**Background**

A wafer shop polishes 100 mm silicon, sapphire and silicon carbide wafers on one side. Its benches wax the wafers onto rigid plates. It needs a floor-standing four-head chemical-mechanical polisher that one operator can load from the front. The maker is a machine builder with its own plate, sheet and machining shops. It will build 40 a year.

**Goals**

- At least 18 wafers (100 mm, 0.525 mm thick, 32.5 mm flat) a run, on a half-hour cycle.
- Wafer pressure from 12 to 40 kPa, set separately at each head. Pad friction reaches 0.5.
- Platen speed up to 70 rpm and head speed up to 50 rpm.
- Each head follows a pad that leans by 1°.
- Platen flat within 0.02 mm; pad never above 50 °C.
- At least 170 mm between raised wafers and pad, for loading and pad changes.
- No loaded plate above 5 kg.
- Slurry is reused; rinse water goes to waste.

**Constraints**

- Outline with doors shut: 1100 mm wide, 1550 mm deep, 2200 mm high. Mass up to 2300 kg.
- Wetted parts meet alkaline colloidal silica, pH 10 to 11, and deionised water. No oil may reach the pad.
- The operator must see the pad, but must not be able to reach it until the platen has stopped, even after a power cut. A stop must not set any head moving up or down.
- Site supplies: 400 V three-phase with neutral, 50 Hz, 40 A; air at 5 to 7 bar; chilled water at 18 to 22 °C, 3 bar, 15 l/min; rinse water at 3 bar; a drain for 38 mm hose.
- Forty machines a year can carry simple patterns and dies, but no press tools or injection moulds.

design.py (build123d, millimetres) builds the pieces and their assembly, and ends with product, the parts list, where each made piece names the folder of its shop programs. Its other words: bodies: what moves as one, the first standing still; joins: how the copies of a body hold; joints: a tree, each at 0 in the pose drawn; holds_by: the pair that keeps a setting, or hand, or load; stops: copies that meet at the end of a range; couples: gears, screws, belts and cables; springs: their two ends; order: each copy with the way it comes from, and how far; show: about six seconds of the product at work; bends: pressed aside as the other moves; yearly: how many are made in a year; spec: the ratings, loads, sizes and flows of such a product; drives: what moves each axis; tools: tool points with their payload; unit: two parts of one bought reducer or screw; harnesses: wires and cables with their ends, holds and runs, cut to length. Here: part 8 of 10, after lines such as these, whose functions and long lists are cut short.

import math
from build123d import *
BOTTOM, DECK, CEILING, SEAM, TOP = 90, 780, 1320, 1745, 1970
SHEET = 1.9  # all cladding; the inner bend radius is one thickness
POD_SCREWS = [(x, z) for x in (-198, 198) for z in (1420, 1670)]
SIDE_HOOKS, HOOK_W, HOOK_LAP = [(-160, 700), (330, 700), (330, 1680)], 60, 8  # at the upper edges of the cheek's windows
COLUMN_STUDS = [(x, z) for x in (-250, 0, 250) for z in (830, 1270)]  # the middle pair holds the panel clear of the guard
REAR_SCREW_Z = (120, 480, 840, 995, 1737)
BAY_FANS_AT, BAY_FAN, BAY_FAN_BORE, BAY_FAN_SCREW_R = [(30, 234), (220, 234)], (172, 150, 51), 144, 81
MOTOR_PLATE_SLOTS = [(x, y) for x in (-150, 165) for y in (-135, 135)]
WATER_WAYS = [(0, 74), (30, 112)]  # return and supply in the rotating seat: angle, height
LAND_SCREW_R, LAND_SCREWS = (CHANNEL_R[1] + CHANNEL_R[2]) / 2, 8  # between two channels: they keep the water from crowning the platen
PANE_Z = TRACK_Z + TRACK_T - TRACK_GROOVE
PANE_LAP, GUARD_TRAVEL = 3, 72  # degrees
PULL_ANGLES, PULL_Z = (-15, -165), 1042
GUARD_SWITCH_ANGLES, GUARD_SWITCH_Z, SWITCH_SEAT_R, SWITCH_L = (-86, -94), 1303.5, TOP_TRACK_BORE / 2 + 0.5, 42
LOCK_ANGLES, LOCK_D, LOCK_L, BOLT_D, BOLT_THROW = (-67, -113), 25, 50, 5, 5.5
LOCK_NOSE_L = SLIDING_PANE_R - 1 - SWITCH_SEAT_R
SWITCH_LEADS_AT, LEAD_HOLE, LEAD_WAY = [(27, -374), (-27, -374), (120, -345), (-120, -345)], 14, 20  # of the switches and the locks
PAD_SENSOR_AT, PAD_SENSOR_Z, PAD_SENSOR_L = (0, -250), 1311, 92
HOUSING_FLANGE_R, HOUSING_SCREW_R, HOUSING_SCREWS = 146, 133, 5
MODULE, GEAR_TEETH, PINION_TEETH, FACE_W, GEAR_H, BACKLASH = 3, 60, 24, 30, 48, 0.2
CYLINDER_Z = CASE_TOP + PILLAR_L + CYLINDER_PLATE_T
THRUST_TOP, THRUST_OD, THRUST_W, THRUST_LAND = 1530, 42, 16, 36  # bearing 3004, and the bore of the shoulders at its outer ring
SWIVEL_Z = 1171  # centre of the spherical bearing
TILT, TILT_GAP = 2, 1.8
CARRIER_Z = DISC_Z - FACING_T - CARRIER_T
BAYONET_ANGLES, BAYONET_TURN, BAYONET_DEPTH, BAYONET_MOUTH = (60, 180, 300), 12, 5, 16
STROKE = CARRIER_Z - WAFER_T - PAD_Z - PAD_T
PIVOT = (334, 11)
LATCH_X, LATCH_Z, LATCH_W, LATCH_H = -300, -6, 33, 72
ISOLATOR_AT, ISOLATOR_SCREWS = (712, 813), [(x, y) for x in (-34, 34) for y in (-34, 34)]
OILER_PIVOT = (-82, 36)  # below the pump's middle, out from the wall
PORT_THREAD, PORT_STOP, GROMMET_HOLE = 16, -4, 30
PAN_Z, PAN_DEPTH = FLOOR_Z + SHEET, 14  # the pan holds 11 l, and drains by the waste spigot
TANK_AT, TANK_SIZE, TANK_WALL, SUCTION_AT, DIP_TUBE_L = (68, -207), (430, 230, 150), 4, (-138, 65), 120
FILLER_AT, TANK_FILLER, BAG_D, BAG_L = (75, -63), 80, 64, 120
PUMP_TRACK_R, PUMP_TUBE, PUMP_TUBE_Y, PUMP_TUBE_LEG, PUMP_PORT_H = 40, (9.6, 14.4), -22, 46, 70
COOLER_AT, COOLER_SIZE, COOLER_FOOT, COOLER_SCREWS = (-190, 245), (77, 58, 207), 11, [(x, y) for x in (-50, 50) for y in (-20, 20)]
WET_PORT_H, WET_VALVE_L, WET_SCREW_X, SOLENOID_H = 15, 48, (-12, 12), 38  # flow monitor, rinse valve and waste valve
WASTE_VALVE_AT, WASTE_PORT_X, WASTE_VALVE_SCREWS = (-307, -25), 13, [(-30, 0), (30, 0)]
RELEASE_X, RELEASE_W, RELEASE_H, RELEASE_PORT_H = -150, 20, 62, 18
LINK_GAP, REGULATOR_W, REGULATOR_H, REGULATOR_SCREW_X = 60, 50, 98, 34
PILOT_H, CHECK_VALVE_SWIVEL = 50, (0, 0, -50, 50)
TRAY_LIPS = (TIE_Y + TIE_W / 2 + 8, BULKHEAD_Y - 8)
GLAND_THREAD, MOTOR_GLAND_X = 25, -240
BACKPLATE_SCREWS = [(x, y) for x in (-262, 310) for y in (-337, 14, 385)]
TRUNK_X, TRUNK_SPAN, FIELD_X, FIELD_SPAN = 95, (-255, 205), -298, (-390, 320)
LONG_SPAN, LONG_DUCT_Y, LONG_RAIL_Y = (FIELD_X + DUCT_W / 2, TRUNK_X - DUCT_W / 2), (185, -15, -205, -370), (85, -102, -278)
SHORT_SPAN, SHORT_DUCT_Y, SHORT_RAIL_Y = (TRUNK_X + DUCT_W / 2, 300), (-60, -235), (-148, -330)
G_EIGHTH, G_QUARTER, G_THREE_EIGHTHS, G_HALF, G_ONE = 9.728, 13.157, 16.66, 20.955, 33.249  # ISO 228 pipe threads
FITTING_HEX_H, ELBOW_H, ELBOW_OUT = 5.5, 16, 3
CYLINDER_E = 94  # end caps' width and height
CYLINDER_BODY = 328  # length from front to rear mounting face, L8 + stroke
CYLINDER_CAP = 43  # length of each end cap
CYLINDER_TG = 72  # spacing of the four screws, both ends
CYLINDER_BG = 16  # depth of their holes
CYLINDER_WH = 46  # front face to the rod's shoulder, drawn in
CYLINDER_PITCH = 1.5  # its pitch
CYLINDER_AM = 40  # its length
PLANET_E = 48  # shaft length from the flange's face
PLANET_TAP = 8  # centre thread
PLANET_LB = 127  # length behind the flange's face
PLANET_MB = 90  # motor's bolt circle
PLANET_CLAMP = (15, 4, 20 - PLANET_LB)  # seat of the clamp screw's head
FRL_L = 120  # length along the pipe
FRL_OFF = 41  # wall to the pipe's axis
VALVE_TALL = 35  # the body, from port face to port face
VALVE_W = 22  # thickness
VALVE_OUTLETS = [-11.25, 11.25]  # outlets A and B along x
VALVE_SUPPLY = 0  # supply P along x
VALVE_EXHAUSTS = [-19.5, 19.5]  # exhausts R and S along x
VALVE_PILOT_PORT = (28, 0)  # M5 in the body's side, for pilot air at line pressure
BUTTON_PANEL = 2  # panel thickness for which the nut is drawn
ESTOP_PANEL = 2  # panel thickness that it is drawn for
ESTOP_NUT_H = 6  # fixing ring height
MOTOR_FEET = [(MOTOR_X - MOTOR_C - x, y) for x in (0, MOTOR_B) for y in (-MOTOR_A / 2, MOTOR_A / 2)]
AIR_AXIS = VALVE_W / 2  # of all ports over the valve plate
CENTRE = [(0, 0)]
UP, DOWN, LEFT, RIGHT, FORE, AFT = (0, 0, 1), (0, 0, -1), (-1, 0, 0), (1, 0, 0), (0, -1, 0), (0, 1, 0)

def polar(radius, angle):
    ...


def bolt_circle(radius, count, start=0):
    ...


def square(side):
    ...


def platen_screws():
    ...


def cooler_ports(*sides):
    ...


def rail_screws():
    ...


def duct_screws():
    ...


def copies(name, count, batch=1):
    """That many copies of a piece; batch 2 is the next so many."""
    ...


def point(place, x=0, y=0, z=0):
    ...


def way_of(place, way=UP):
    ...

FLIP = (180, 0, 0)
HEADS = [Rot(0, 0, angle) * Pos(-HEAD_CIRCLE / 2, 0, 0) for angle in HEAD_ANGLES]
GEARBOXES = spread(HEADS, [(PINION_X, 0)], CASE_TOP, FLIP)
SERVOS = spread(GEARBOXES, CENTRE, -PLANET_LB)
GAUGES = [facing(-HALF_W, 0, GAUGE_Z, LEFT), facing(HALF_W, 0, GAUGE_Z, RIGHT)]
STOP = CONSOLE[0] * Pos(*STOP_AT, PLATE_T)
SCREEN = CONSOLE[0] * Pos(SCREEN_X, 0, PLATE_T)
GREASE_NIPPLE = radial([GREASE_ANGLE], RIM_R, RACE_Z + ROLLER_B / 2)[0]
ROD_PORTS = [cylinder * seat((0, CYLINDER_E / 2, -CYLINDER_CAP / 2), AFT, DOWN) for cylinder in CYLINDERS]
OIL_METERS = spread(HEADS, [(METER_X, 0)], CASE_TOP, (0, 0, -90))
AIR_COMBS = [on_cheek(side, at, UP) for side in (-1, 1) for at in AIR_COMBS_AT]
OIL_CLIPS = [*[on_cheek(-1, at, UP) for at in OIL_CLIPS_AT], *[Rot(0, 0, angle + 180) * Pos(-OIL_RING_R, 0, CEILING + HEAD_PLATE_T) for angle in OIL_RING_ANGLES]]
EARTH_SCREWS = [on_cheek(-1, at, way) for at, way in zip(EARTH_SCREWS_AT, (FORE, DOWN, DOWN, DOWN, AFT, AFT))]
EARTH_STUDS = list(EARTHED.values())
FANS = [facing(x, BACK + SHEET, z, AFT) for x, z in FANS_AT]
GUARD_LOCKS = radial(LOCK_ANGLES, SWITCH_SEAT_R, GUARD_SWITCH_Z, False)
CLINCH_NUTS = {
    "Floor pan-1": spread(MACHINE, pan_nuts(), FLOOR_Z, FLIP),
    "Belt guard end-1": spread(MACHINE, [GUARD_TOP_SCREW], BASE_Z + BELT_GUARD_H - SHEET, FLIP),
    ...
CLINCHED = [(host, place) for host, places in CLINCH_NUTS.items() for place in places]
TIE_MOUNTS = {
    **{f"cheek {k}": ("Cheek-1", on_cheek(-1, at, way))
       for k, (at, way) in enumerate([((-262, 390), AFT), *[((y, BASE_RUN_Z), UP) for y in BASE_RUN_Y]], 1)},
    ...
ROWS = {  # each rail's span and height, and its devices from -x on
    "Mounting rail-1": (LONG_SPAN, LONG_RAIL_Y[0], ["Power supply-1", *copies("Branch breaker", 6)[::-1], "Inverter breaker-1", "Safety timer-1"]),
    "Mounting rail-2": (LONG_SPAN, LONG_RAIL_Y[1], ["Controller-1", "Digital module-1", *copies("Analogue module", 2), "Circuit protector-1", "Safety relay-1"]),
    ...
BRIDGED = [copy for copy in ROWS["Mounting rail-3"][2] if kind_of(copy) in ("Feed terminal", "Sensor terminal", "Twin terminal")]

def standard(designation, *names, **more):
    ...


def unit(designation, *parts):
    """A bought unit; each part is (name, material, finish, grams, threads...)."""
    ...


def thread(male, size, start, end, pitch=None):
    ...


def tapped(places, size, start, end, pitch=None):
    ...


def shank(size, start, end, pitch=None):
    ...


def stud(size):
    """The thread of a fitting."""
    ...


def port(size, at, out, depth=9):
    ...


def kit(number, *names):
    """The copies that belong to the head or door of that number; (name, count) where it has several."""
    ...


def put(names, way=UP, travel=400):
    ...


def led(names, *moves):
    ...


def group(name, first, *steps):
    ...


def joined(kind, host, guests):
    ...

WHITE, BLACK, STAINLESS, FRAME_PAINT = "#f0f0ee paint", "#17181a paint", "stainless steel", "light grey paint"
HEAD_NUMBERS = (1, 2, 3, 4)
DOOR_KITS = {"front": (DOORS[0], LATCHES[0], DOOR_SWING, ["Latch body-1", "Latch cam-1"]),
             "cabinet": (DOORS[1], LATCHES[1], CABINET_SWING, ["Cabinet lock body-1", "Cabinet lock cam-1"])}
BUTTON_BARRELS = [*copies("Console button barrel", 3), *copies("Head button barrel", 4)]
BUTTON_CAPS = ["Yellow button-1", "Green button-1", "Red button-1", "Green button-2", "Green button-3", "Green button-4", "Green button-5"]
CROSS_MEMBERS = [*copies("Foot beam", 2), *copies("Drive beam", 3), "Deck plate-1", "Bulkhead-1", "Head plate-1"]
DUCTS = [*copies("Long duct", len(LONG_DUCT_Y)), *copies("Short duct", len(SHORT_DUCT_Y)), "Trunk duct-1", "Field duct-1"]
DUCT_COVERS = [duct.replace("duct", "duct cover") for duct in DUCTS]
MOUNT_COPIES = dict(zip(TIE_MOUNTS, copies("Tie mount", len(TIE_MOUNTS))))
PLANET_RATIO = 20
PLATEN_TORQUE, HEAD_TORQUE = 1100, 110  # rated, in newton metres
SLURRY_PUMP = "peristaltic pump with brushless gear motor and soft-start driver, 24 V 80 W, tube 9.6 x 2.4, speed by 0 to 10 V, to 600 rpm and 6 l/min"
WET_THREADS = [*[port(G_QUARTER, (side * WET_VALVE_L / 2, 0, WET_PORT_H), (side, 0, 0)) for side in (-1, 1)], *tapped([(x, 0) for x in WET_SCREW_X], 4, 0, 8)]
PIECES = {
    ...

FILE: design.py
    **unit("3-way diverter valve DN25, polypropylene and EPDM, hose tails, spring-return actuator 24 V 10 W", ("Drain diverter", "PP", "grey plastic", 1100)),
    **unit("filter bag 64 x 120 with collar, polypropylene mesh, 25 micron", ("Filter bag", "PP", "white plastic", 20)),
    **unit("optical leak sensor with foot, 24 V, 5 m lead", ("Leak sensor", "PP", "black plastic", 15)),
    **unit("worm-drive hose clip 32 to 50, stainless", ("Hose clip", "stainless steel 304", STAINLESS, 22)),
    **unit("magnetic safety switch M8 x 1 x 42, 24 V, two reed contacts", ("Guard switch", "stainless steel 303", STAINLESS, 12, shank(8, 0, SWITCH_L, 1))),
    **unit("sealed solenoid guard lock 25 x 50, nose M8 x 1, spring-locked bolt 5 x 5.5 with a monitoring contact, spring terminals under a boot, 24 V 5 W",
           ("Guard lock", "stainless steel 303", STAINLESS, 130, shank(8, -LOCK_NOSE_L, 0, 1)), ("Guard bolt", "stainless steel 420", STAINLESS, 18)),
    **unit("planetary gearbox, flange 90, clamp hub 19, ratio 20, 130 N m",
           ("Gearbox housing", "steel and aluminium", "grey paint", 3130, *tapped(bolt_circle(PLANET_MB / 2, 4, 45), 6, -PLANET_LB, 12 - PLANET_LB)),
           ("Gearbox shaft", "alloy steel 42CrMo4", "steel", 520, *tapped(CENTRE, PLANET_TAP, PLANET_E, PLANET_E - 2 * PLANET_TAP)),
           ("Gearbox hub", "steel", "steel", 480, thread(False, 5, (PLANET_CLAMP[0], -0.75, PLANET_CLAMP[2]), (PLANET_CLAMP[0], -13, PLANET_CLAMP[2])))),
    **unit("AC servo motor with plain shaft 19, flange 80, 230 V 0.75 kW, 3000 rpm", ("Servo housing", "aluminium and steel", "black paint", 2088), ("Servo shaft", "steel C45", "steel", 312)),
    **unit("ISO air cylinder 80 x 200, magnetic piston, 3016 N at 6 bar",
           ("Cylinder body", "aluminium", "anodised aluminium", 3040, *tapped(square(CYLINDER_TG), 10, 0, -CYLINDER_BG),
            *[port(G_THREE_EIGHTHS, (0, CYLINDER_E / 2, z), AFT) for z in (-CYLINDER_CAP / 2, CYLINDER_CAP / 2 - CYLINDER_BODY)]),
           ("Cylinder rod", "chromed steel C45", "chrome", 1520, shank(20, CYLINDER_WH, CYLINDER_WH + CYLINDER_AM, CYLINDER_PITCH))),
    **unit("snap-in filter fan for a 124 cut-out, 55 m3/h, 230 V 19 W", ("Filter fan", "abs v0", "light grey plastic", 1000)),
    **unit("axial fan 172 x 150 x 51 with finger guards, 340 m3/h, 230 V 30 W", ("Bay fan", "aluminium", BLACK, 900, *tapped(bolt_circle(BAY_FAN_SCREW_R, 2), 4, 0, 10))),
    **unit("rubber grommet for a 14 mm hole, 2 mm panel, 6 mm cable", ("Fan lead grommet", "rubber", "black rubber", 0.6)),
    **unit("self-adhesive EPDM angle profile 11 x 5, 2.7 m", ("Door seal", "rubber EPDM", "#c4c4c4 rubber", 90)),
    **unit("self-adhesive closed-cell EPDM sponge strip 16 x 8, soft, 2.4 m", ("Cabinet gasket", "foam", "black rubber", 40)),
    **unit("stop pin 15 x 20 with hexagon socket, M8 x 16, stainless", ("Door stop", "stainless steel 303", STAINLESS, 33, shank(8, -16, 0))),
    **unit("flush quarter-turn cabinet latch 33 x 72, snap-in", ("Latch body", "PA6-GF30", "black plastic", 60), ("Latch cam", "zinc", "black paint", 55)),
    **unit("quarter-turn cabinet lock 33 x 72, snap-in, sealed, for a 5 mm double-bit key",
           ("Cabinet lock body", "PA6-GF30", "black plastic", 55), ("Cabinet lock cam", "zinc", "zinc steel", 55)),
    **unit("touch panel 9.7 inch, cut-out 232 x 167, 24 V 9 W", ("Touch panel", "pc-abs v0", "black plastic", 950), ("Touch screen", "glass", "#1f4796 paint", 90)),
    **unit("industrial push button 22 mm, momentary, raised, 1 NO, 24 V DC 3 A", ("Console button barrel", "pa66", "chrome", 12, shank(22, -1, -14, 1.5)),
           ("Head button barrel", "pa66", "black plastic", 12, shank(22, -1, -14, 1.5)),
           ("Button nut", "pa66", "grey plastic", 3, *tapped(CENTRE, 22, -BUTTON_PANEL, -BUTTON_PANEL - 5, 1.5)), ("Button contacts", "pa66", "grey plastic", 19),
           ("Yellow button", "pc", "yellow plastic", 2.5), ("Red button", "pc", "red plastic", 2.5), ("Green button", "pc", "green plastic", 2.5)),
    **unit("emergency stop button 22 mm, 30 mm head, twist release, 2 NC, 24 V DC 3 A", ("Emergency stop body", "pa6", "black plastic", 14, shank(22, -13, -0.5, 1.5)),
           ("Emergency stop head", "pa6", "red plastic", 9), ("Emergency stop contacts", "pa6", "grey plastic", 28),
           ("Emergency stop nut", "pa6", "grey plastic", 4, *tapped(CENTRE, 22, -ESTOP_PANEL - ESTOP_NUT_H, -ESTOP_PANEL, 1.5))),
    **unit("digital pressure switch with display, 0 to 10 bar, 24 V, snap-in", ("Pressure readout", "pbt", "black plastic", 45),
           ("Readout display", "pc", "#cdd39a plastic", 2)),
    **unit("rotary isolator switch 63 A 400 V, 3-pole with N and PE clamps, plate 104 x 100", ("Isolator plate", "pa6", "#26272a plastic", 60), ("Isolator knob", "pa6", "black plastic", 45),
           ("Isolator switch", "PA6-GF30 V0", "grey plastic", 480, *tapped(ISOLATOR_SCREWS, 4, 0, -12))),
    **unit("hand lever oil pump, 0.35 l tank, 8 ml a stroke, spring return", ("Oil pump tank", "aluminium", "#c6c6c4 paint", 620),
           ("Oil pump head", "zinc", "dark grey paint", 330, port(8, (0, OILER_PIVOT[0], -SHEET), DOWN, 8)), ("Oil sight glass", "acrylic", "#8e8c9c plastic", 2),
           ("Oil pump lever", "mild steel", "zinc steel", 50), ("Oil pump grip", "PVC", "dark grey plastic", 12)),
    **unit("bulkhead quick-coupling air plug M16 x 1 for 8 mm tube", ("Air inlet", "brass", "nickel", 70, shank(PORT_THREAD, -24, 0, 1))),
    **unit("bulkhead push-in union M16 x 1 for 10 mm tube", ("Water port", "stainless steel 316", STAINLESS, 42, shank(PORT_THREAD, -24, 0, 1))),
    **unit("bulkhead nut M16 x 1, 19 across flats", ("Port nut", "stainless steel 316", STAINLESS, 5, *tapped(CENTRE, PORT_THREAD, 0, 5, 1))),
    **unit("rubber grommet, blind, for a 30 mm hole, 2 mm panel", ("Grommet", "rubber", "black rubber", 4)),
    **unit("rubber grommet for a 30 mm hole, 2 mm panel, 18 mm cable", ("Mains grommet", "rubber", "black rubber", 4)),
    **unit("polypropylene slurry tank 13 l with lid, 430 x 230 x 150", ("Slurry tank", "PP", "white plastic", 1400), ("Tank lid", "PP", "white plastic", 48)),
    **unit("polyethylene tube 10 x 7.5", ("Dip tube", "HDPE", "white plastic", 4.5)),
    **unit("slotted suction strainer for 10 mm tube, polypropylene", ("Strainer", "PP", "white plastic", 5)),
    **unit(SLURRY_PUMP, ("Slurry pump case", "steel and plastic", "dark grey plastic", 2700), ("Slurry pump rotor", "stainless steel 304", STAINLESS, 350)),
    **standard(SLURRY_PUMP, "Slurry pump tube", material="TPE", finish="#e6dcb4 rubber", grams=18, tube=PUMP_TUBE[1]),
    **unit("3/2 diaphragm solenoid valve G1/4, PVDF and EPDM, 24 V 8 W",
           ("Waste valve", "PVDF", "light grey plastic", 260, port(G_QUARTER, (0, -WET_VALVE_L / 2, WET_PORT_H), FORE),
            *[port(G_QUARTER, (x, WET_VALVE_L / 2, WET_PORT_H), AFT) for x in (-WASTE_PORT_X, WASTE_PORT_X)])),
    **unit("2/2 solenoid valve G1/4 for water, stainless, normally shut, Kv 0.05, 24 V 8 W", ("Rinse valve", "stainless steel 316", STAINLESS, 390, *WET_THREADS)),
    **unit("vortex flow monitor G1/4, 1 to 15 l/min, 24 V 1 W", ("Flow monitor", "PPS-GF40", "dark grey plastic", 130, *WET_THREADS)),
    **unit("push-in fitting G1/2, 10 mm tube, straight, stainless", ("Union connector", "stainless steel 316", STAINLESS, 58, stud(G_HALF))),
    **unit("push-in fitting G1/4, 10 mm tube, straight, polypropylene and EPDM", ("Wet connector", "PP", "white plastic", 5, stud(G_QUARTER))),
    **unit("push-in elbow G1/4, 10 mm tube, swivelling, polypropylene and EPDM", ("Wet elbow", "PP", "white plastic", 8, stud(G_QUARTER))),
    **unit("plate heat exchanger 207 x 77 with foot, all stainless 316, fusion bonded, 20 plates, 0.25 m2, ports bushed to G1/4",
           ("Slurry cooler", "stainless steel 316", STAINLESS, 1900, *[port(G_QUARTER, (x, -COOLER_SIZE[1] / 2, z), FORE, 12) for x, z in cooler_ports(-1, 1)])),
    **unit("push-in reducing elbow 1/2 inch to 10 mm tube, polypropylene and EPDM", ("Spout elbow", "PP", "white plastic", 11)),
    **unit("P-clip 10 mm, band 12 wide, rubber-lined stainless", ("Water clip", "stainless steel 304", "black rubber", 7)),
    **unit("P-clip 8 mm, band 12 wide, rubber-lined stainless", ("Air clip", "stainless steel 304", "black rubber", 6), ("Oil drain clip", "stainless steel 304", "black rubber", 6)),
    **unit("P-clip 4 mm, band 12 wide, rubber-lined stainless", ("Oil clip", "stainless steel 304", "black rubber", 4)),
    **unit("push-in fitting M8 x 1 for oil, 4 mm tube, straight", ("Oil connector", "brass", "nickel", 11, stud(8))),
    **unit("oil meter unit M8 x 1 with tee head for 4 mm tube, rate 1", ("Oil meter", "brass", "nickel", 30, stud(8))),
    **unit("blanking plug for a 4 mm push-in fitting", ("Blanking plug", "PA6", "red plastic", 0.5)),
    **unit("push-in banjo tee G1/8 for oil, 8 mm tube", ("Oil drain tee", "brass", "nickel", 28, stud(G_EIGHTH))),
    **unit("push-in banjo elbow G1/8 for oil, 8 mm tube", ("Oil drain elbow", "brass", "nickel", 21, stud(G_EIGHTH))),
    **unit("catch bottle 1 l, natural HDPE, vented cap with a push-in port for 8 mm tube", ("Oil catch bottle", "HDPE", "white plastic", 100)),
    **unit("air service unit G3/8, filter-regulator and micro filter, 1700 L/min",
           ("Air service unit", "aluminium, zinc and pc", "grey", 750, *[port(G_THREE_EIGHTHS, (side * FRL_L / 2, -FRL_OFF, 0), (side, 0, 0)) for side in (-1, 1)])),
    **unit("pneumatic solenoid valve 5/3, centre exhausted, twin coil at one end, G1/4, external pilot M5, 0 to 0.8 MPa, 24 V DC 3 W, plug with 5 m lead",
           ("Valve body", "aluminium", "aluminium", 103, port(G_QUARTER, (VALVE_SUPPLY, -VALVE_TALL / 2, AIR_AXIS), FORE), port(5, (*VALVE_PILOT_PORT, VALVE_W), UP, 6),
            *[port(G_QUARTER, (x, VALVE_TALL / 2, AIR_AXIS), AFT) for x in VALVE_OUTLETS], *[port(G_EIGHTH, (x, -VALVE_TALL / 2, AIR_AXIS), FORE) for x in VALVE_EXHAUSTS]),
           ("Valve ends", "pa6", "black plastic", 15), ("Valve coil", "pa6 over copper", "black plastic", 83)),
    **unit("proportional pressure regulator G1/4, 0.05 to 5 bar, 24 V 3 W, 0 to 10 V",
           ("Pressure regulator", "aluminium", "light grey paint", 350, *[port(G_QUARTER, (0, side * REGULATOR_W / 2, AIR_AXIS), (0, side, 0)) for side in (-1, 1)])),
    **unit("electronic pressure switch G1/4, 0 to 10 bar, 24 V, M12", ("Air pressure switch", "stainless steel 304", STAINLESS, 60, stud(G_QUARTER))),
    **unit("3/2 pilot solenoid valve, normally shut, inlet stud G1/4, outlet M5, 24 V DC 2 W, 5 m lead",
           ("Release valve", "aluminium", "black plastic", 95, stud(G_QUARTER), port(5, (RELEASE_W / 2, 0, RELEASE_PORT_H), RIGHT, 6))),
    **unit("push-in pneumatic fitting G1/4, 8 mm tube, straight, 17 across flats", ("Air connector", "brass", "nickel", 20, stud(G_QUARTER))),
    **unit("push-in elbow G1/4, 8 mm tube, swivelling, 17 across flats", ("Air elbow", "brass and pbt", "nickel", 22, stud(G_QUARTER))),
    **unit("push-in elbow G3/8, 8 mm tube, swivelling", ("Air unit elbow", "brass and pbt", "nickel", 32, stud(G_THREE_EIGHTHS))),
    **unit("hexagon screw plug G1/4 with captive seal, 17 across flats", ("Gallery plug", "brass", "nickel", 19, stud(G_QUARTER))),
    **unit("polyurethane tube 8 x 5.5", ("Link tube", "TPU", "blue plastic", 1.7)),

    **unit("exhaust throttle with sintered silencer G1/8", ("Exhaust throttle", "brass", "brass", 14, stud(G_EIGHTH))),
    **unit("push-in double banjo G3/8, 8 mm and 4 mm tube", ("Cap banjo", "brass and pbt", "nickel", 75, stud(G_THREE_EIGHTHS))),
    **unit("pilot-operated check valve G3/8, banjo for 8 mm tube, pilot M5",
           ("Pilot check valve", "brass and pbt", "nickel", 70, stud(G_THREE_EIGHTHS), port(5, (0, 0, PILOT_H - ELBOW_H), UP, 6))),
    **unit("push-in elbow M5, 4 mm tube, swivelling", ("Pilot elbow", "brass and pbt", "nickel", 5, stud(5))),
    **unit("push-in branch tee M5, 4 mm tube", ("Pilot tee", "brass and pbt", "nickel", 7, stud(5))),
    **unit("frequency inverter 11 kW with DC choke and network port, 400 V, 27 A, fan cooled, loss 330 W, 180 x 330 x 232",
           ("Inverter sink", "aluminium", "aluminium", 3060), ("Inverter housing", "pc-abs v0", "dark grey plastic", 3620), ("Inverter fan", "pbt", "black plastic", 60)),
    **unit("servo drive 0.75 kW, 230 V, 5.5 A, 70 x 168 x 180", ("Servo drive sink", "aluminium", "aluminium", 640),
           ("Servo drive housing", "pc-abs v0", "dark grey plastic", 960)),
    **unit("top-hat rail 35 x 7.5, 350 long", ("Mounting rail", "mild steel", "zinc steel", 130)),
    **unit("top-hat rail 35 x 7.5, 182 long", ("Short rail", "mild steel", "zinc steel", 68)),
    **unit("PLC CPU, 14 in, two network ports, 110 wide, 24 V", ("Controller", "pc v0", "light grey plastic", 415)),
    **unit("PLC input and output module, 8 in, 16 relay out of 2 A in two groups, 70 wide, 24 V", ("Digital module", "pc v0", "light grey plastic", 310)),
    **unit("PLC analogue module, 4 in, 4 out, 45 wide, 24 V", ("Analogue module", "pc v0", "light grey plastic", 200)),
    **unit("two-channel emergency stop relay, 22.5 wide, 24 V, three safety contacts of 6 A and a signal contact", ("Safety relay", "PA6-GF30 V0", "yellow plastic", 200)),
    **unit("safety timer relay, on-delay set to 15 s, 22.5 wide, 24 V, two safety contacts of 6 A", ("Safety timer", "PA6-GF30 V0", "yellow plastic", 180)),
    **unit("switched power supply for a 35 mm rail, 60 wide, 230 V to 24 V 10 A", ("Power supply", "PA6-GF30 V0", "light grey plastic", 800)),
    **unit("electronic circuit protector 24 V, four channels of 1 to 6 A, 22.5 wide", ("Circuit protector", "PA6-GF30 V0", "grey plastic", 160)),
    **unit("circuit breaker 1-pole C10 230 V", ("Branch breaker", "PA6-GF30 V0", "light grey plastic", 70)),
    **unit("circuit breaker 3-pole C32 400 V", ("Inverter breaker", "PA6-GF30 V0", "light grey plastic", 204)),
    **unit("circuit breaker 3-pole C40 400 V, two-chamber clamps", ("Main breaker", "PA6-GF30 V0", "light grey plastic", 204)),
    **unit("contactor 3-pole 38 A with mirror contact, coil 24 V DC", ("Contactor", "PA6-GF30 V0", "light grey plastic", 380)),
    **unit("distribution block for a 35 mm rail, 3-pole, 80 A", ("Distribution block", "PA6-GF30 V0", "grey plastic", 170)),
    **unit("neutral block for a 35 mm rail, 7 ways, 63 A", ("Neutral block", "PA6-GF30 V0", "blue plastic", 120)),
    **unit("earth block, 9 ways, bonded to its 35 mm rail", ("Earth block", "PA6-GF30 V0", "#8fb63c plastic", 170)),
    **unit("feed terminal for sensor terminals, 2.5 mm2, 6.2 wide", ("Feed terminal", "PA6-GF30 V0", "orange plastic", 17)),
    **unit("three-level sensor and actuator terminal 2.5 mm2, 6.2 wide", ("Sensor terminal", "PA6-GF30 V0", "grey plastic", 17)),
    **unit("four-level sensor and actuator terminal for two signals, 2.5 mm2, 6.2 wide", ("Twin terminal", "PA6-GF30 V0", "grey plastic", 22)),
    **unit("four-level rail terminal 2.5 mm2, 6.2 wide", ("Switch terminal", "PA6-GF30 V0", "yellow plastic", 22)),
    **unit("three-level rail terminal L, N, PE, 2.5 mm2, 6.2 wide", ("Fan terminal", "PA6-GF30 V0", "light grey plastic", 20)),
    **unit(f"insulated plug-in bridge, pitch 6.2, cut to {len(BRIDGED)} ways", ("Terminal bridge", "copper and pa66", "red plastic", 18)),
    **unit("end stop for a 35 mm rail, 9.5 wide", ("End stop", "PA6-GF30 V0", "grey plastic", 10)),
    **{name: entry for duct, (start, stop) in (("Long duct", LONG_SPAN), ("Short duct", SHORT_SPAN), ("Trunk duct", TRUNK_SPAN), ("Field duct", FIELD_SPAN))
       for name, entry in unit(f"slotted wiring duct 40 x 60 with cover, {stop - start:g} long", (duct, "PVC", "grey plastic", round(0.26 * (stop - start))),
                               (f"{duct} cover", "PVC", "grey plastic", round(0.1 * (stop - start)))).items()},
    **unit("EMC cable gland M25 x 1.5, cable 9 to 17 mm, brass", ("Motor gland", "brass", "nickel", 75, shank(GLAND_THREAD, -9, 0, 1.5))),
    **unit("cable gland M25 x 1.5 with a seal for eight cables, nylon", ("Base gland", "pa6", "light grey plastic", 19, shank(GLAND_THREAD, -9, 0, 1.5))),
    **unit("gland lock nut M25 x 1.5", ("Gland nut", "brass", "nickel", 18, *tapped(CENTRE, GLAND_THREAD, 0, 6, 1.5))),
    **unit("oval rubber grommet for a 22 x 70 opening, 2 mm panel", ("Floor grommet", "rubber", "black rubber", 3)),
    **unit("oval rubber grommet for a 44 x 80 opening, 2 mm panel", ("Tray grommet", "rubber EPDM", "black rubber", 4)),
    **unit(f"clip-on edge strip for 2 mm sheet, PVC with a steel core, {TRAY_LIPS[1] - TRAY_LIPS[0]:.0f} long", ("Edge strip", "PVC", "black plastic", 25)),
    **unit("rubber angle strip 14 x 7.5 x 1.5, 357 long", ("Slot liner", "rubber EPDM", "black rubber", 13)),
    **unit("rubber grommet for a 14 mm hole, 2 mm panel, 4 mm cable", ("Ceiling grommet", "rubber EPDM", "black rubber", 0.7)),
    **unit("P-clip 18 mm, band 12 wide, rubber-lined stainless", ("Mains clip", "stainless steel 304", "black rubber", 11)),
    **unit("self-adhesive cable tie mount 25 x 25", ("Tie mount", "pa66", "white plastic", 1.7)),
    **unit("reed switch for a cylinder's T-slot, 24 V, three wires, 5 m lead", ("Reed switch", "pa66", "black plastic", 2)),
    **unit("infrared temperature sensor M16 x 1, 0 to 100 deg C, 24 V, 0 to 10 V, M12",
           ("Pad temperature sensor", "stainless steel 316", STAINLESS, 80, shank(PORT_THREAD, 0, PAD_SENSOR_L - 14, 1))),
    **unit("capacitive level switch 20 x 12 x 50 with foot, 24 V, 5 m lead", ("Level switch", "pbt", "orange plastic", 20)),
}


def head_bodies(n):
    return {
        f"rod {n}": kit(n, "Cylinder rod", "Rod nut", "Rod adapter", "Thrust bearing inner", "Adapter nut"),
        f"spindle {n}": kit(n, "Spindle", "Thrust bearing outer", "Thrust cover", ("Thrust screw", 4), "Drive flange", ("Flange screw", 6),
                            ("Drive pin", 2), "Swivel inner", "End washer", ("End screw", 2), "Bellows", "Lower cuff", "Lower cuff clamp"),
        f"disc {n}": kit(n, "Pressure disc", "Swivel outer", "Retaining plate", "Swivel V-ring", ("Disc screw", 4), "Splash collar", ("Collar screw", 3),
                         "Friction facing", "Ball plunger", ("Bayonet pin", 3), "Carrier", ("Wafer", 5)),
        f"sleeve {n}": kit(n, "Drive sleeve", "Ball spline nut", "Spline key", ("Sleeve bearing inner", 2), "Inner spacer", "Gear key", "Head gear", "Sleeve nut",
                           "Upper cuff", "Upper cuff clamp"),
        f"pinion {n}": kit(n, "Pinion", "Pinion washer", "Pinion screw", "Gearbox shaft"),
        f"servo rotor {n}": kit(n, "Servo shaft", "Gearbox hub", "Hub screw"),
    }


def head_joins(n):
    return [
        *joined("press", f"Drive sleeve-{n}", kit(n, "Ball spline nut", "Spline key", "Gear key", "Upper cuff")),  # the cuffs are stretched on
        *joined("press", f"Spindle housing-{n}", f"Sleeve lip seal-{n}"),
        *joined("clamp", f"Servo shaft-{n}", f"Gearbox hub-{n}"),
        *joined("glue", f"Case floor-{n}", f"Oil dam-{n}"),
        *joined("snap", f"Cylinder body-{n}", copies("Reed switch", 2, n)),
        *joined("press", f"Drive flange-{n}", kit(n, ("Drive pin", 2), "Lower cuff")),
        *[[*kit(n, f"{cuff} clamp", cuff), "clamp"] for cuff in ("Lower cuff", "Upper cuff")],
        *joined("press", f"Retaining plate-{n}", f"Swivel V-ring-{n}"),
        *joined("glue", f"Pressure disc-{n}", f"Friction facing-{n}"),
        *joined("press", f"Pressure disc-{n}", copies("Bayonet pin", 3, n)),
        [*kit(n, "Carrier", "Ball plunger"), "snap"],  # the bayonet's detent
        *joined("glue", f"Carrier-{n}", copies("Wafer", 5, n)),  # mounting wax, melted off after each batch
    ]


def head_joints(n):
    head, gearbox = HEADS[n - 1], point(GEARBOXES[n - 1])
    return [
        {"name": f"lift {n}", "type": "slide", "on": "frame", "moves": f"rod {n}", "at": point(head, z=CYLINDER_Z), "axis": DOWN, "range": [0, STROKE]},
        {"name": f"spin {n}", "type": "hinge", "on": f"rod {n}", "moves": f"spindle {n}", "at": point(head, z=THRUST_TOP - THRUST_W / 2), "axis": UP},
        {"name": f"swivel {n}", "type": "ball", "on": f"spindle {n}", "moves": f"disc {n}", "at": point(head, z=SWIVEL_Z), "axis": UP,
         "range": {"tilt": [-TILT, TILT], "lean": [-TILT, TILT], "turn": [-0.8, 0.8]}, "holds_by": "load"},
        {"name": f"sleeve {n}", "type": "hinge", "on": "frame", "moves": f"sleeve {n}", "at": point(head, z=CEILING), "axis": UP},
        {"name": f"pinion {n}", "type": "hinge", "on": "frame", "moves": f"pinion {n}", "at": gearbox, "axis": UP},
        {"name": f"servo {n}", "type": "hinge", "on": "frame", "moves": f"servo rotor {n}", "at": point(SERVOS[n - 1]), "axis": UP},
    ]


def head_couples(n):
    return [
        {"follows": f"sleeve {n}", "drive": f"spin {n}", "ratio": 1, "between": kit(n, "Ball spline nut", "Spindle")},  # balls in their grooves
        {"follows": f"pinion {n}", "drive": f"sleeve {n}", "ratio": -GEAR_TEETH / PINION_TEETH, "between": kit(n, "Pinion", "Head gear")},
        {"follows": f"servo {n}", "drive": f"pinion {n}", "ratio": PLANET_RATIO, "between": kit(n, "Gearbox hub", "Gearbox shaft"), "unit": True},
    ]


def head_drives(n):
    return [
        {"joint": f"lift {n}", "by": kit(n, "Cylinder body", "Cylinder rod"), "rated": 2250, "peak": 2500, "speed": 80, "brake": False},  # up and down, at the regulator's 5 bar
        {"joint": f"spin {n}", "by": kit(n, "Servo housing", "Servo shaft"), "rated": HEAD_TORQUE, "peak": 300, "speed": 360, "brake": False},
    ]


def guard_joints(n, side, axis):
    lock = GUARD_LOCKS[n - 1]
    return [
        {"name": f"{side} guard", "type": "hinge", "on": "frame", "moves": f"{side} guard", "at": [0, 0, PANE_Z], "axis": axis, "range": [0, GUARD_TRAVEL],
         "after": {f"{side} bolt": BOLT_THROW}, "holds_by": "hand"},
        {"name": f"{side} bolt", "type": "slide", "on": "frame", "moves": f"{side} bolt", "at": point(lock), "axis": way_of(lock), "range": [0, BOLT_THROW]},
    ]


def door_joints(name):
    door, latch, swing, latch_parts = DOOR_KITS[name]
    return [
        {"name": f"{name} door", "type": "hinge", "on": "frame", "moves": f"{name} door", "at": point(door, *PIVOT), "axis": UP,
         "range": [0, swing], "after": {f"{name} latch": 90}, "holds_by": "hand"},
        {"name": f"{name} latch", "type": "hinge", "on": f"{name} door", "moves": f"{name} latch", "at": point(latch), "axis": way_of(door, FORE),
         "range": [0, 90], "holds_by": latch_parts},
    ]


def cartridge_steps(n):
    """A head is built on the bench and lowered into the head plate."""
    head = HEADS[n - 1]
    inward = way_of(head, RIGHT)
    lower, upper = (kit(2 * n - 1 + k, "Sleeve bearing inner", "Sleeve bearing outer") for k in (0, 1))
    corners = [way_of(head * Rot(*FLIP), (*polar(400, angle), 0)) for angle in (45, 135, 225, 315)]
    return [
        group(f"sleeve {n}", f"Drive sleeve-{n}", put(f"Ball spline nut-{n}", DOWN), put(f"Spline key-{n}", inward),
              put(lower), put(kit(n, "Inner spacer", "Outer spacer")), put(upper), put(f"Gear key-{n}", inward)),
        group(f"bellows {n}", kit(n, "Bellows", "Lower cuff", "Upper cuff"), put(f"Lower cuff clamp-{n}", DOWN), put(f"Upper cuff clamp-{n}")),
        group(f"spindle {n}", f"Spindle-{n}", put(f"Drive flange-{n}", DOWN), put(kit(n, ("Flange screw", 6), ("Drive pin", 2)), DOWN), put(f"Retaining plate-{n}", DOWN),
              put(kit(n, "Swivel V-ring", "Swivel inner", "Swivel outer"), DOWN), put(f"End washer-{n}", DOWN), put(copies("End screw", 2, n), DOWN), put(f"@bellows {n}", UP, 500)),
        group(f"cylinder {n}", kit(n, "Cylinder body", "Cylinder rod"), put(f"Cylinder plate-{n}", DOWN), put(kit(n, ("Cylinder screw", 4), "Rod nut"), DOWN),
              *[put(names, way_of(ROD_PORTS[n - 1])) for names in (kit(n, "Cap banjo", "Pilot check valve"), f"Pilot elbow-{n + 8}" if n < 3 else f"Pilot tee-{n - 2}")],
              # Adapter and rod nut are locked in the open; only then does the cover slide over them
              *[put(names, DOWN) for names in (f"Rod adapter-{n}", f"Thrust cover-{n}", kit(n, "Thrust bearing inner", "Thrust bearing outer"), f"Adapter nut-{n}")]),
        group(f"cartridge {n}", f"Spindle housing-{n}", put(f"Sleeve lip seal-{n}", DOWN), put(f"@sleeve {n}"), put(f"Case floor-{n}"), put(f"Oil dam-{n}"), put(f"Head gear-{n}"),
              put(f"Sleeve nut-{n}"), put(f"Gear case-{n}"), put(copies("Case screw", 2, n), DOWN),
              group(f"gearbox {n}", kit(n, "Gearbox housing", "Gearbox shaft", "Gearbox hub"),
                    *[put(copy, DOWN) for copy in kit(n, "Pinion", "Pinion washer", "Pinion screw")]), put(f"@gearbox {n}"),
              *[led(screw, (0, 0, 30), corner) for screw, corner in zip(copies("Gearbox screw", 4, n), corners)], put(kit(n, "Servo housing", "Servo shaft")),
              put(copies("Servo screw", 4, n)), put(f"Hub screw-{n}", way_of(GEARBOXES[n - 1], AFT)), put(copies("Pillar", 4, n)),
              put(f"Oil meter-{n}"), put(f"Oil drain tee-{n}" if n < 4 else "Oil drain elbow-1", DOWN),
              put(f"@spindle {n}", DOWN, 500), put(f"@cylinder {n}"), put(copies("Pillar screw", 4, n)),
              *[led(screw, (0, 0, 17), way_of(head, (0, side * 300, 0))) for screw, side in zip(copies("Thrust screw", 4, n), (1, 1, -1, -1))]),
        put(f"@cartridge {n}", UP, 900), put(copies("Housing screw", HOUSING_SCREWS, n), UP, 700),
    ]


def disc_steps(n):
    out = (0, -1000, 0)
    return [
        group(f"disc {n}", f"Pressure disc-{n}", put(f"Splash collar-{n}"), put(copies("Collar screw", 3, n)), put(f"Friction facing-{n}", DOWN),
              *[put(copy, way_of(HEADS[n - 1], (*polar(1, angle), 0))) for copy, angle in zip(kit(n, "Ball plunger", ("Bayonet pin", 3)), (0, *BAYONET_ANGLES))]),
        led(f"@disc {n}", (0, 0, -100), out), led(copies("Disc screw", 4, n), (0, 0, -100), out),
        group(f"carrier {n}", f"Carrier-{n}", put(copies("Wafer", 5, n), DOWN)),
        {**led(f"@carrier {n}", (0, 0, -60), out), "turn": {"at": point(HEADS[n - 1], z=CARRIER_Z), "axis": DOWN, "angle": BAYONET_TURN}},
    ]


def door_steps(n, leaf, lift, *fittings):
    """The pins are driven in from below and above; the latch is hooked through its cut-out, tongue first, pushed in by the lift and swung home."""
    door, latch, _, latch_parts = list(DOOR_KITS.values())[n - 1]
    out, tilted = Vector(way_of(door, FORE)), door * Rot(0, 0, -35)
    return [
        group(f"door {n}", leaf, *[put(copy, -out) for copy in (*fittings, f"Door magnet-{n}")]),
        put(f"@door {n}", out), put(copies("Pivot washer", 2, n), out),
        *[led(pin, (0, 0, rise), out * 400) for pin, rise in zip(copies("Pivot pin", 2, n), (-48, 38))],
        {**led(latch_parts, way_of(tilted, (0, -lift, 0)), way_of(tilted, (60, 0, 0)), out * 300), "turn": {"at": point(latch, -LATCH_W / 2), "axis": DOWN, "angle": 35}},
    ]


def button_steps(numbers, place):
    front, back = way_of(place), way_of(place, DOWN)
    return [*[put([BUTTON_BARRELS[k - 1], BUTTON_CAPS[k - 1]], front) for k in numbers],
            put([f"Button nut-{k}" for k in numbers], back), put([f"Button contacts-{k}" for k in numbers], back)]


def gauge_steps(n):
    out = way_of(GAUGES[n - 1])
    return [
        group(f"gauges {n}", f"Gauge plate-{n}", *[put(kit(k, "Pressure readout", "Readout display"), out) for k in (2 * n - 1, 2 * n)],
              *button_steps((2 * n + 2, 2 * n + 3), GAUGES[n - 1])),
        put(f"@gauges {n}", out), put(copies("Gauge plate screw", 4, n), out),
    ]


def comb_steps(name, number, first_screw, *moves):
    """A comb and then its two screws come by the same way."""
    return [led(f"{name}-{number}", *moves), led(copies("Comb screw", 2, first_screw + number), *moves)]


def air_column_steps(n):
    """A head's regulator and valve get their fittings on the bench, and are pushed down onto the link tubes."""
    first, second, third, fourth = copies("Air connector", 4, n)
    lower, upper = copies("Link tube", 2, n)
    return [
        put(first), put(lower), group(f"regulator {n}", f"Pressure regulator-{n}", put(second, DOWN), put(third)), put(f"@regulator {n}"), put(upper),
        group(f"valve {n}", kit(n, "Valve body", "Valve ends", "Valve coil"), put(fourth, DOWN), put(copies("Exhaust throttle", 2, n), DOWN), put(copies("Air elbow", 2, n))),
        put(f"@valve {n}"), put([f"Pilot elbow-{n}", f"Pilot elbow-{n + 4}"], FORE),
    ]


def mounts(row):
    return [copy for name, copy in MOUNT_COPIES.items() if name.split()[0] == row]


def mount_steps(rows, *moves):
    return [led(MOUNT_COPIES[name], way_of(place, (0, 0, 20)), *moves) for name, (_, place) in TIE_MOUNTS.items() if name.split()[0] in rows]


def clinched(host):
    """The step that presses a sheet's nuts in."""
    return put([f"Clinch nut-{k}" for k, (sheet, _) in enumerate(CLINCHED, 1) if sheet == host], way_of(CLINCH_NUTS[host][0]), 200)


def earth_point(n):
    return [f"Earth stud-{n}", f"Toothed washer-{len(EARTH_SCREWS) + n}", f"Earth nut-{n}"]


def earth_steps(n):
    return [put(copy, way_of(EARTH_STUDS[n - 1]), 100) for copy in earth_point(n)]


def rail_steps(number, rail):
    """The devices are clipped on side by side, between two end stops."""
    return [put(copy, AFT) for copy in (f"End stop-{2 * number - 1}", *ROWS[rail][2], f"End stop-{2 * number}")]


THROUGH_FILLER = [(FILLER_AT[0] - SUCTION_AT[0], FILLER_AT[1] - SUCTION_AT[1], 0), (0, 0, 300)]
ORDER = [
    {"put": ["Cheek-1"]}, put([*copies("Foot beam", 2), *copies("Drive beam", 3), "Bulkhead-1"], RIGHT, 800),
    put(["Deck plate-1", "Head plate-1"], RIGHT, 800), put("Cheek-2", RIGHT),
    put(copies("Foot nut", 4), DOWN), put(copies("Levelling foot", 4), DOWN),
    group("floor pan", "Floor pan-1", clinched("Floor pan-1"), put("Waste spigot-1", DOWN)),
    led("@floor pan", (0, 0, 40), (0, -1400, 0)), led(copies("Floor screw", 4), (0, 0, 30), (0, -1400, 0)),
    *[step for k in range(1, 5) for step in comb_steps("Riser comb", k, 0, (40, 0, 0), (0, 0, 50), (0, 500, 0))],
    *[step for k in range(1, 5) for step in comb_steps("Air comb", k, 4, way_of(AIR_COMBS[k - 1], (0, 0, 40)), (0, 0, 300))],
    *comb_steps("Twin comb", 1, 8, (40, 0, 0), (0, 0, 600)), *comb_steps("Twin comb", 2, 8, (0, 0, 600)), *comb_steps("Twin comb", 3, 8, (0, 0, 600)),
    *[led(f"{name}-{k}", (40, 0, 0), (0, 0, 1000)) for k in (1, 2) for name in ("Oil clip", "Oil clip screw")],
    *[put(f"{name}-{k}", UP, 600) for k in (3, 4, 5) for name in ("Oil clip", "Oil clip screw")],
    *[put(copy, UP, 600) for k in (1, 2) for copy in (f"Oil drain clip-{k}", f"Oil clip screw-{k + len(OIL_CLIPS)}")],
    *[led(copy, (40, 0, 0), (0, 0, 30), (0, -900, 0)) for k in (3, 4, 5) for copy in (f"Oil drain clip-{k}", f"Oil clip screw-{k + len(OIL_CLIPS)}")],
    *[led(copies(name, 2), (40, 0, 0), (0, 0, 30), (0, 400, 0)) for name in ("Mains clip", "Mains clip screw")],
    *mount_steps(["cheek", "floor", "beam"], (0, -900, 0)), *mount_steps(["bay"], (0, 0, 100), (0, 500, 0)), *mount_steps(["riser"], (0, 0, 20), (0, -900, 0)),
    *mount_steps(["bulkhead", "heads", "door", "drop"], (0, 500, 0)), put(copies("Slot liner", 2), AFT),
    *[led(names, (0, 0, 20), (0, 800, 0)) for names in ([*copies("Water clip", 3), "Air clip-1"], [*copies("Clip screw", 3), "Clip screw-5"])],
    group("monitor", "Flow monitor-1", put("Wet connector-1", RIGHT), put("Wet connector-2", LEFT)),
    group("rinse valve", "Rinse valve-1", put("Wet elbow-1", FORE), put("Wet elbow-2", AFT)),
    group("stand", "Valve stand-1", clinched("Valve stand-1"), put("@monitor"), put("@rinse valve"), put(copies("Stand screw", 4, 2), DOWN),
          put("Water clip-4", DOWN), led("Clip screw-4", (0, 20, 0), (0, 0, -200))),
    led("@stand", (0, 0, 20), (0, 700, 0)), led(copies("Stand screw", 4), (0, 0, 25), (150, 0, 0), (0, 700, 0)),
    group("cooler", "Slurry cooler-1", put([*copies("Wet connector", 2, 3), "Wet elbow-4", "Wet elbow-5"], FORE)),
    *[led(names, (0, 0, 300), (0, -800, 0)) for names in ("@cooler", copies("Slurry pump screw", 4, 2))],
    group("waste valve", "Waste valve-1", put("Wet elbow-3", FORE), put(copies("Wet connector", 2, 2), AFT)),
    led("@waste valve", (0, 0, 20), (0, -600, 0)), led(copies("Waste valve screw", 2), (0, 0, 100), (0, -600, 0)),
    group("air unit", "Air bracket-1", put("Air service unit-1", AFT), put(copies("Air unit screw", 2), AFT), put("Air unit elbow-1", RIGHT), put("Air unit elbow-2", LEFT)),
    *[led(names, (0, 0, 300), (0, 400, 0)) for names in ("@air unit", copies("Air bracket screw", 4))],

    group("motor", "Motor plate-1", put([*copies("Motor stud", 4), *copies("Slide sleeve", 2)]), put(["Motor housing-1", "Motor cowl-1", "Motor shaft-1"]),
          *[led(f"{name}-{k}", (0, 0, 18), (0, math.copysign(200, y), 0)) for k, (_, y) in enumerate(MOTOR_FEET, 1) for name in ("Motor washer", "Motor nut")]),
    group("drive", "Drive base-1", put(["Reducer case-1", "Reducer output-1", "Reducer worm-1"]), put(copies("Reducer screw", 4)),
          put("Jack block-1"), put(copies("Jack block screw", 2)), put("@motor"),
          *[led(f"Motor plate {name}-{k}", (0, 0, 41), (0, math.copysign(70, y), 0), (0, 0, 500))
            for k, (_, y) in enumerate(MOTOR_PLATE_SLOTS, 1) for name in ("washer", "bolt")],
          put("Belt guard back-1", RIGHT), put(copies("Belt guard screw", 2, 2)), put(["Reducer pulley-1", "Motor pulley-1"], RIGHT),
          put(copies("Pulley set screw", 2)), group("guard end", "Belt guard end-1", clinched("Belt guard end-1")), put("@guard end"), put(copies("Belt guard screw", 2)),
          *[{"put": [belt], "in_place": "wound"} for belt in copies("Belt", 3)],  # they are endless, and are slipped over the pulleys with the motor slid forward
          put(copies("Jack screw", 2), AFT),
          put(copies("Prop rod", 4), UP, 500), put(copies("Lower rod screw", 4), DOWN), put(copies("Rod shim", 4)),
          put("Fixed seat-1"), put([*copies("Seat screw", 6), *copies("Upper rod screw", 4)]),
          put("Grease nipple-1", way_of(GREASE_NIPPLE))),
    led("@drive", (0, 0, 4), (0, 1300, 0)),
    *[led(screw, (0, 0, 50), *moves) for screw, moves in ((copies("Base screw", 2), [(0, -400, 0)]), (copies("Base screw", 2, 3), [(0, 400, 0)]),
                                                         ("Base screw-4", [(-520, 0, 0), (0, -900, 0)]), ("Base screw-3", [(-120, 0, 0), (0, -900, 0)]))],
    # The middle base screws are reached through the cheek's window, so the side panels follow them
    group("left side", "Left panel-1", clinched("Left panel-1"), put(copies("Panel hook", 3), RIGHT), *earth_steps(2),
          put(["Air inlet-1", *copies("Water port", 4), "Mains grommet-1", "Grommet-1"], LEFT),
          put(copies("Port nut", 5), RIGHT), put("Isolator switch-1", RIGHT), put(["Isolator plate-1", "Isolator knob-1"], LEFT), put(copies("Isolator screw", 4), LEFT)),
    group("right side", "Right panel-1", clinched("Right panel-1"), put(copies("Panel hook", 3, 2), LEFT)),
    led("@left side", (0, 0, -HOOK_LAP - 1), (-400, 0, 0)), led("@right side", (0, 0, -HOOK_LAP - 1), (400, 0, 0)),
    put(copies("Side screw", 6), DOWN), put(copies("Side screw", 10)[6:], FORE),
    group("keeper", "Door keeper-1", put("Guard switch-3", AFT), put("Switch nut-3", AFT)), put("@keeper", FORE), led(copies("Keeper screw", 2), (40, 0, 0), (0, -400, 0)),
    led(copies("Pivot block", 2), (-40, 0, 0), (0, -400, 0)), put(copies("Pivot screw", 4), FORE),
    put("Apron-1", FORE, 1000), put(copies("Apron screw", 2), DOWN), put("Door seal-1", FORE),
    group("column panel", "Column panel-1", put(copies("Column stud", len(COLUMN_STUDS)), AFT)), put("@column panel", FORE, 1000),
    *[led(copies(f"Column {name}", len(COLUMN_STUDS)), (0, 30, 0), (0, 0, 100), (0, 400, 0)) for name in ("washer", "nut")],
    group("rotating seat", "Rotating seat-1", *[put(f"Water plug-{k + 1}", (*polar(1, angle), 0)) for k, (angle, _) in enumerate(WATER_WAYS)],
          put(["Platen bearing inner-1", "Platen bearing outer-1"], DOWN), put("Inner clamp ring-1", DOWN), put(copies("Inner clamp screw", 8), DOWN),
          put(["Centre tube-1", *copies("Shaft dowel", 2)], DOWN), put("Shaft O-ring-1", DOWN, 500), put("Platen shaft-1", DOWN, 500),
          put(copies("Shaft screw", 6), DOWN, 500), put("Shaft key-1", RIGHT), put("Outer clamp ring-1"), put("Platen lip seal-1"), put(copies("Port O-ring", 2))),
    led("@rotating seat", (0, 0, 446), (0, -800, 0)), led([*copies("Outer clamp screw", 12), *copies("Tray dowel", 2)], (0, 0, 200), (0, -800, 0)),
    led(["Union rotor-1", "Union housing-1"], (0, 0, -87), (0, -600, 0)), led("Union stay-1", (0, 0, -90), (0, -600, 0)),
    led(copies("Stay screw", 2), (0, 0, -100), (0, -600, 0)), led(copies("Stay screw", 2, 2), (-20, 0, 0), (0, 0, -60), (0, -600, 0)),
    led(copies("Union connector", 2), (0, 20, 0), (100, 0, 0), (0, -600, 0)),
    group("basin", "Basin bowl-1", put("Basin floor-1"), put(["Basin weir-1", "Basin band-1"]), put("Drain spigot-1", DOWN), put("Lower track-1"), put(copies("Stop pin", 3)),
          put(copies("Pane buffer", 4))),
    led("@basin", (0, 0, 180), (0, -1100, 0)), led(copies("Basin screw", 6), (0, 0, 200), (0, -800, 0)),
    group("diverter", "Drain diverter-1", put("Drain hose-1"), put("Hose clip-2"), put("Hose clip-1"), put("Return hose-1", DOWN), put("Branch clip-1", DOWN)),
    led("@diverter", (0, 0, -50), (-30, 0, 0), (0, -400, 0)), led(copies("Diverter screw", 2), (-20, 0, 0), (0, 0, 60), (-130, 0, 0), (0, -400, 0)),
    led("Branch clip-2", (0, 0, -40), (0, -400, 0)), put("Waste hose-1", DOWN, 500),
    group("platen", "Cooling tray-1", put("Platen skirt-1", DOWN), put(["Inner tray O-ring-1", "Outer tray O-ring-1"]), put("Platen-1"),
          put(copies("Bonded washer", LAND_SCREWS), DOWN), put(copies("Platen screw", len(platen_screws())), DOWN)),
    led("@platen", (0, 0, 120), (0, -1000, 0)),
    *[led(names, (0, 0, 100), (0, -1000, 0)) for names in (copies("Tray screw", 6), "Cap spacer-1", "Platen cap-1", "Platen cap screw-1", "Polishing pad-1")],
    led("Fixed pane-1", (0, 0, 7), (0, -1100, 0)),
    group("ceiling", "Top track-1", *[put(f"{name}-{k}", (*polar(side, angle), 0)) for k, angle in enumerate(GUARD_SWITCH_ANGLES, 1)
                                      for name, side in (("Guard switch", 1), ("Switch nut", -1))],
          *[put(kit(k, "Guard lock", "Guard bolt"), way_of(lock), 200) for k, lock in enumerate(GUARD_LOCKS, 1)], put("Ceiling-1"), put(copies("Track screw", 8))),
    put("@ceiling", FORE, 1100), led(copies("Ceiling screw", 4), (0, 0, -40), (0, -1000, 0)),
    group("pad sensor", "Pad temperature sensor-1", put("Port nut-7", DOWN)), put("@pad sensor", UP, 600),
    led(["Port nut-8", *copies("Ceiling grommet", len(SWITCH_LEADS_AT))], (0, 0, -40), (0, -1000, 0)),

    group("spouts", "Spout flange-1", put(copies("Spout", 2))), put("@spouts", UP, 700), put(copies("Spout screw", 2), UP, 500),
    put(copies("Spout elbow", 2), UP, 500),
    group("manifold", "Air manifold-1", put(["Air pressure switch-1", "Release valve-1"]), put("Pilot tee-3", FORE), put("Air elbow-9", LEFT), put("Gallery plug-1", RIGHT),
          *[step for n in HEAD_NUMBERS for step in air_column_steps(n)]),
    group("valves", "Valve plate-1", put("@manifold", FORE), put([*copies("Valve screw", 11), *copies("Regulator screw", 8)], FORE)),
    led("@valves", (0, -8, 0), (20, 0, 0), (0, 0, 500)), led(copies("Valve plate screw", 4), (0, -120, 0), (0, 0, 400)),
    *[step for n in HEAD_NUMBERS for step in cartridge_steps(n)],
    *[led(copies("Reed switch", 2, n), way_of(HEADS[n - 1], (15, 0, 0)), (0, 0, 400)) for n in HEAD_NUMBERS],
    led("Blanking plug-1", way_of(OIL_METERS[2], (20, 0, 0)), (0, 80, 0), (0, 0, 600)), put("Tie bar-1"), put(copies("Tie screw", 2)),
    *mount_steps(["valves", "cylinder"], (0, 0, 300)), *mount_steps(["pod"], (0, -300, 0)),
    group("cable tray", "Cable tray-1", put("Tray grommet-1"), put(copies("Edge strip", 2))), put("@cable tray"),
    led(copies("Cable tray screw", 2), (0, 20, 0), (0, 0, 300)), led(copies("Cable tray screw", 2, 2), (0, -20, 0), (60, 0, 0), (0, 0, 300)),
    *[step for n in reversed(HEAD_NUMBERS) for step in disc_steps(n)],
    *[step for k, (side, x) in enumerate((("Right", 1), ("Left", -1)), 1) for step in (
        group(f"{side.lower()} pane", f"{side} pane-1", put(f"Pane pull-{k}", (*polar(1, PULL_ANGLES[k - 1]), 0)),
              put(f"Pane magnet-{k}", (*polar(-1, GUARD_SWITCH_ANGLES[k - 1]), 0), 600)),
        {**led(f"@{side.lower()} pane", (0, 0, 7), (500 * x, -500, 0)), "aside": {f"Guard bolt-{k}": way_of(GUARD_LOCKS[k - 1], (0, 0, BOLT_THROW))}},
        put(f"{side} guard rim-1", (x, 0, 0), 600))],
    put(copies("Rim screw", 8), UP, 700), led("Ceiling screw-5", (0, 0, -30), (-300, 0, 0)), led("Ceiling screw-6", (0, 0, -30), (300, 0, 0)),

    group("oil pump", ["Oil pump tank-1", "Oil pump head-1", "Oil sight glass-1", "Oil pump lever-1", "Oil pump grip-1"], put("Oil connector-1", RIGHT)),
    put("@oil pump", LEFT), put(copies("Oil pump screw", 4), LEFT),
    led(["Slurry pump case-1", "Slurry pump rotor-1", "Slurry pump tube-1"], (0, 0, 20), (0, -600, 0)), led(copies("Slurry pump screw", 4), (0, 0, 150), (0, -600, 0)),
    *[led(names, (0, 0, 60), (0, -500, 0)) for names in (["Level switch-1", "Leak sensor-1"], copies("Level switch screw", 4))],
    group("suction", "Water port-5", put("Dip tube-1", DOWN)),
    group("tank", "Slurry tank-1", led("Port nut-6", (0, 0, -30), *THROUGH_FILLER), led("Strainer-1", *THROUGH_FILLER), put("@suction"), put(["Tank lid-1", "Filter bag-1"])),
    *[led(vessel, (0, 0, PAN_DEPTH + 1), (0, -500, 0)) for vessel in ("Oil catch bottle-1", "@tank")],
    group("bay fans", "Bay fan plate-1", put(copies("Bay fan", 2), FORE), put(copies("Bay fan screw", 4), AFT)), put("@bay fans", AFT), put(copies("Bay plate screw", 2), AFT),
    led("Riser cover-1", (0, 25, 0), (25, 0, 0), (0, 400, 0)), led(copies("Riser screw", 3), (20, 0, 0), (0, 400, 0)),
    group("cabinet floor", "Cabinet floor-1", put(["Motor gland-1", "Floor grommet-1", "Fan lead grommet-1", *mounts("fans")]),
          put(["Base gland-1", "Gland nut-1", *mounts("underfloor")], DOWN), put("Gland nut-2")),
    put("@cabinet floor", AFT), *[led(copies("Cabinet floor screw", 2, n), (x, 0, 0), (0, 400, 0)) for n, x in ((1, 20), (2, -20))],
    group("backplate", "Backplate-1", put(list(ROWS), AFT), put(copies("Rail screw", len(rail_screws())), AFT),
          *[step for k, rail in enumerate(ROWS, 1) for step in rail_steps(k, rail)], put(copies("Terminal bridge", 2), AFT),
          put(["Inverter sink-1", "Inverter housing-1", *copies("Inverter fan", 2)], AFT), *[put(kit(n, "Servo drive sink", "Servo drive housing"), AFT) for n in HEAD_NUMBERS],
          put([*copies("Inverter screw", 4), *copies("Servo drive screw", 8), *DUCTS[:-2]], AFT), put(DUCTS[-2:], AFT),
          put(copies("Duct screw", len(duct_screws())), AFT)),
    put(copies("Backplate spacer", len(BACKPLATE_SCREWS)), AFT), led("@backplate", (0, 20, 0), (0, 0, 20), (0, 400, 0)),
    *[put(copies(f"Backplate {name}", len(BACKPLATE_SCREWS)), AFT) for name in ("washer", "screw")],
    put("Cable bar-1"), *[led(copies("Cable tray screw", 2, n + 2), (x, 0, 0), (0, 0, -20), (0, 400, 0)) for n, x in ((1, 20), (2, -20))],
    *[led(copies(name, len(EARTH_SCREWS)), (40, 0, 0), (0, 400, 0)) for name in ("Toothed washer", "Earth screw")],
    put(DUCT_COVERS[:-2], AFT), put(DUCT_COVERS[-2:], AFT),
    group("rear panel", "Rear panel-1", put("Door collar-1", AFT), put("Door collar-2", AFT), clinched("Rear panel-1"), *earth_steps(3),
          group("door switch", "Guard switch-4", put("Switch nut-4", AFT)), put("@door switch", FORE), put("Switch nut-5", AFT)),
    put("@rear panel", AFT), put(copies("Rear screw", 2 * len(REAR_SCREW_Z)), AFT),
    put([*copies("Pivot block", 2, 2), *copies("Door stop", 2)], AFT), put(copies("Pivot screw", 4, 2), AFT),
    *door_steps(2, "Cabinet door-1", 15, *earth_point(1), "Cabinet gasket-1"),
    group("fan panel", "Fan panel-1", *earth_steps(5), put(copies("Filter fan", len(FANS)), AFT)), put("@fan panel", AFT), put(copies("Fan panel screw", 4), AFT),
    group("belt guard", "Belt guard-1", put("Belt guard side-1", RIGHT)), put("@belt guard", AFT, 900),
    led(copies("Belt guard screw", 2, 3), (0, 0, 20), (0, 400, 0)), led("Belt guard top screw-1", (0, 0, 10), (0, -800, 0)),
    put("Motor cover-1", AFT), put(copies("Cover screw", 6), AFT), *door_steps(1, "Door-1", 27),
    *gauge_steps(1), *gauge_steps(2),
    *[group(f"{side.lower()} pod cheek", f"{side} pod cheek-1", clinched(f"{side} pod cheek-1")) for side in ("Left", "Right")],
    group("pod", "Pod shell-1", clinched("Pod shell-1"), put("@left pod cheek", LEFT), put("@right pod cheek", RIGHT)),
    group("nose", "Nose panel-1", put("Nose top-1")), led("@nose", (0, 0, 4), (0, -400, 0)), put(copies("Nose screw", 2), FORE),
    put([*copies("Nose screw", 2, 2), "Hood block-1"]), put(copies("Hood block screw", 2)),
    led("@pod", (0, 0, 4), (0, -400, 0)), *[led(screw, (0, 20, 0), (-x, 0, 1500 - z), (0, -400, 0)) for screw, (x, z) in zip(copies("Pod screw", 4), POD_SCREWS)],
    group("console", "Control plate-1", put(["Touch panel-1", "Touch screen-1"], way_of(SCREEN)), *button_steps((1, 2, 3), SCREEN),
          put(["Emergency stop body-1", "Emergency stop head-1"], way_of(STOP)), put("Emergency stop nut-1", way_of(STOP, DOWN)),
          put("Emergency stop contacts-1", way_of(STOP, DOWN))),
    put("@console", way_of(SCREEN)), put(copies("Control plate screw", 4), way_of(SCREEN)),
    group("hood", "Hood shell-1", *[led(copy, (0, -30, 0), (0, 0, -200)) for copy in earth_point(4)], put("Hood side-1", LEFT), put("Hood side-2", RIGHT)),
    put("@hood"), put(copies("Hood screw", 2), AFT), put("Hood screw-3", FORE),
]

JOINS = [
    *joined("weld", "Cheek-1", CROSS_MEMBERS), *joined("weld", "Cheek-2", CROSS_MEMBERS),  # MIG fillets
    *joined("weld", "Bulkhead-1", ["Deck plate-1", "Head plate-1"]),
    *joined("weld", "Left panel-1", copies("Panel hook", 3)), *joined("weld", "Right panel-1", copies("Panel hook", 3, 2)),  # spot welds
    *joined("weld", "Column panel-1", copies("Column stud", len(COLUMN_STUDS))),  # capacitor discharge studs
    *joined("weld", "Hood shell-1", copies("Hood side", 2)), *joined("weld", "Nose panel-1", "Nose top-1"),  # TIG, ground flush
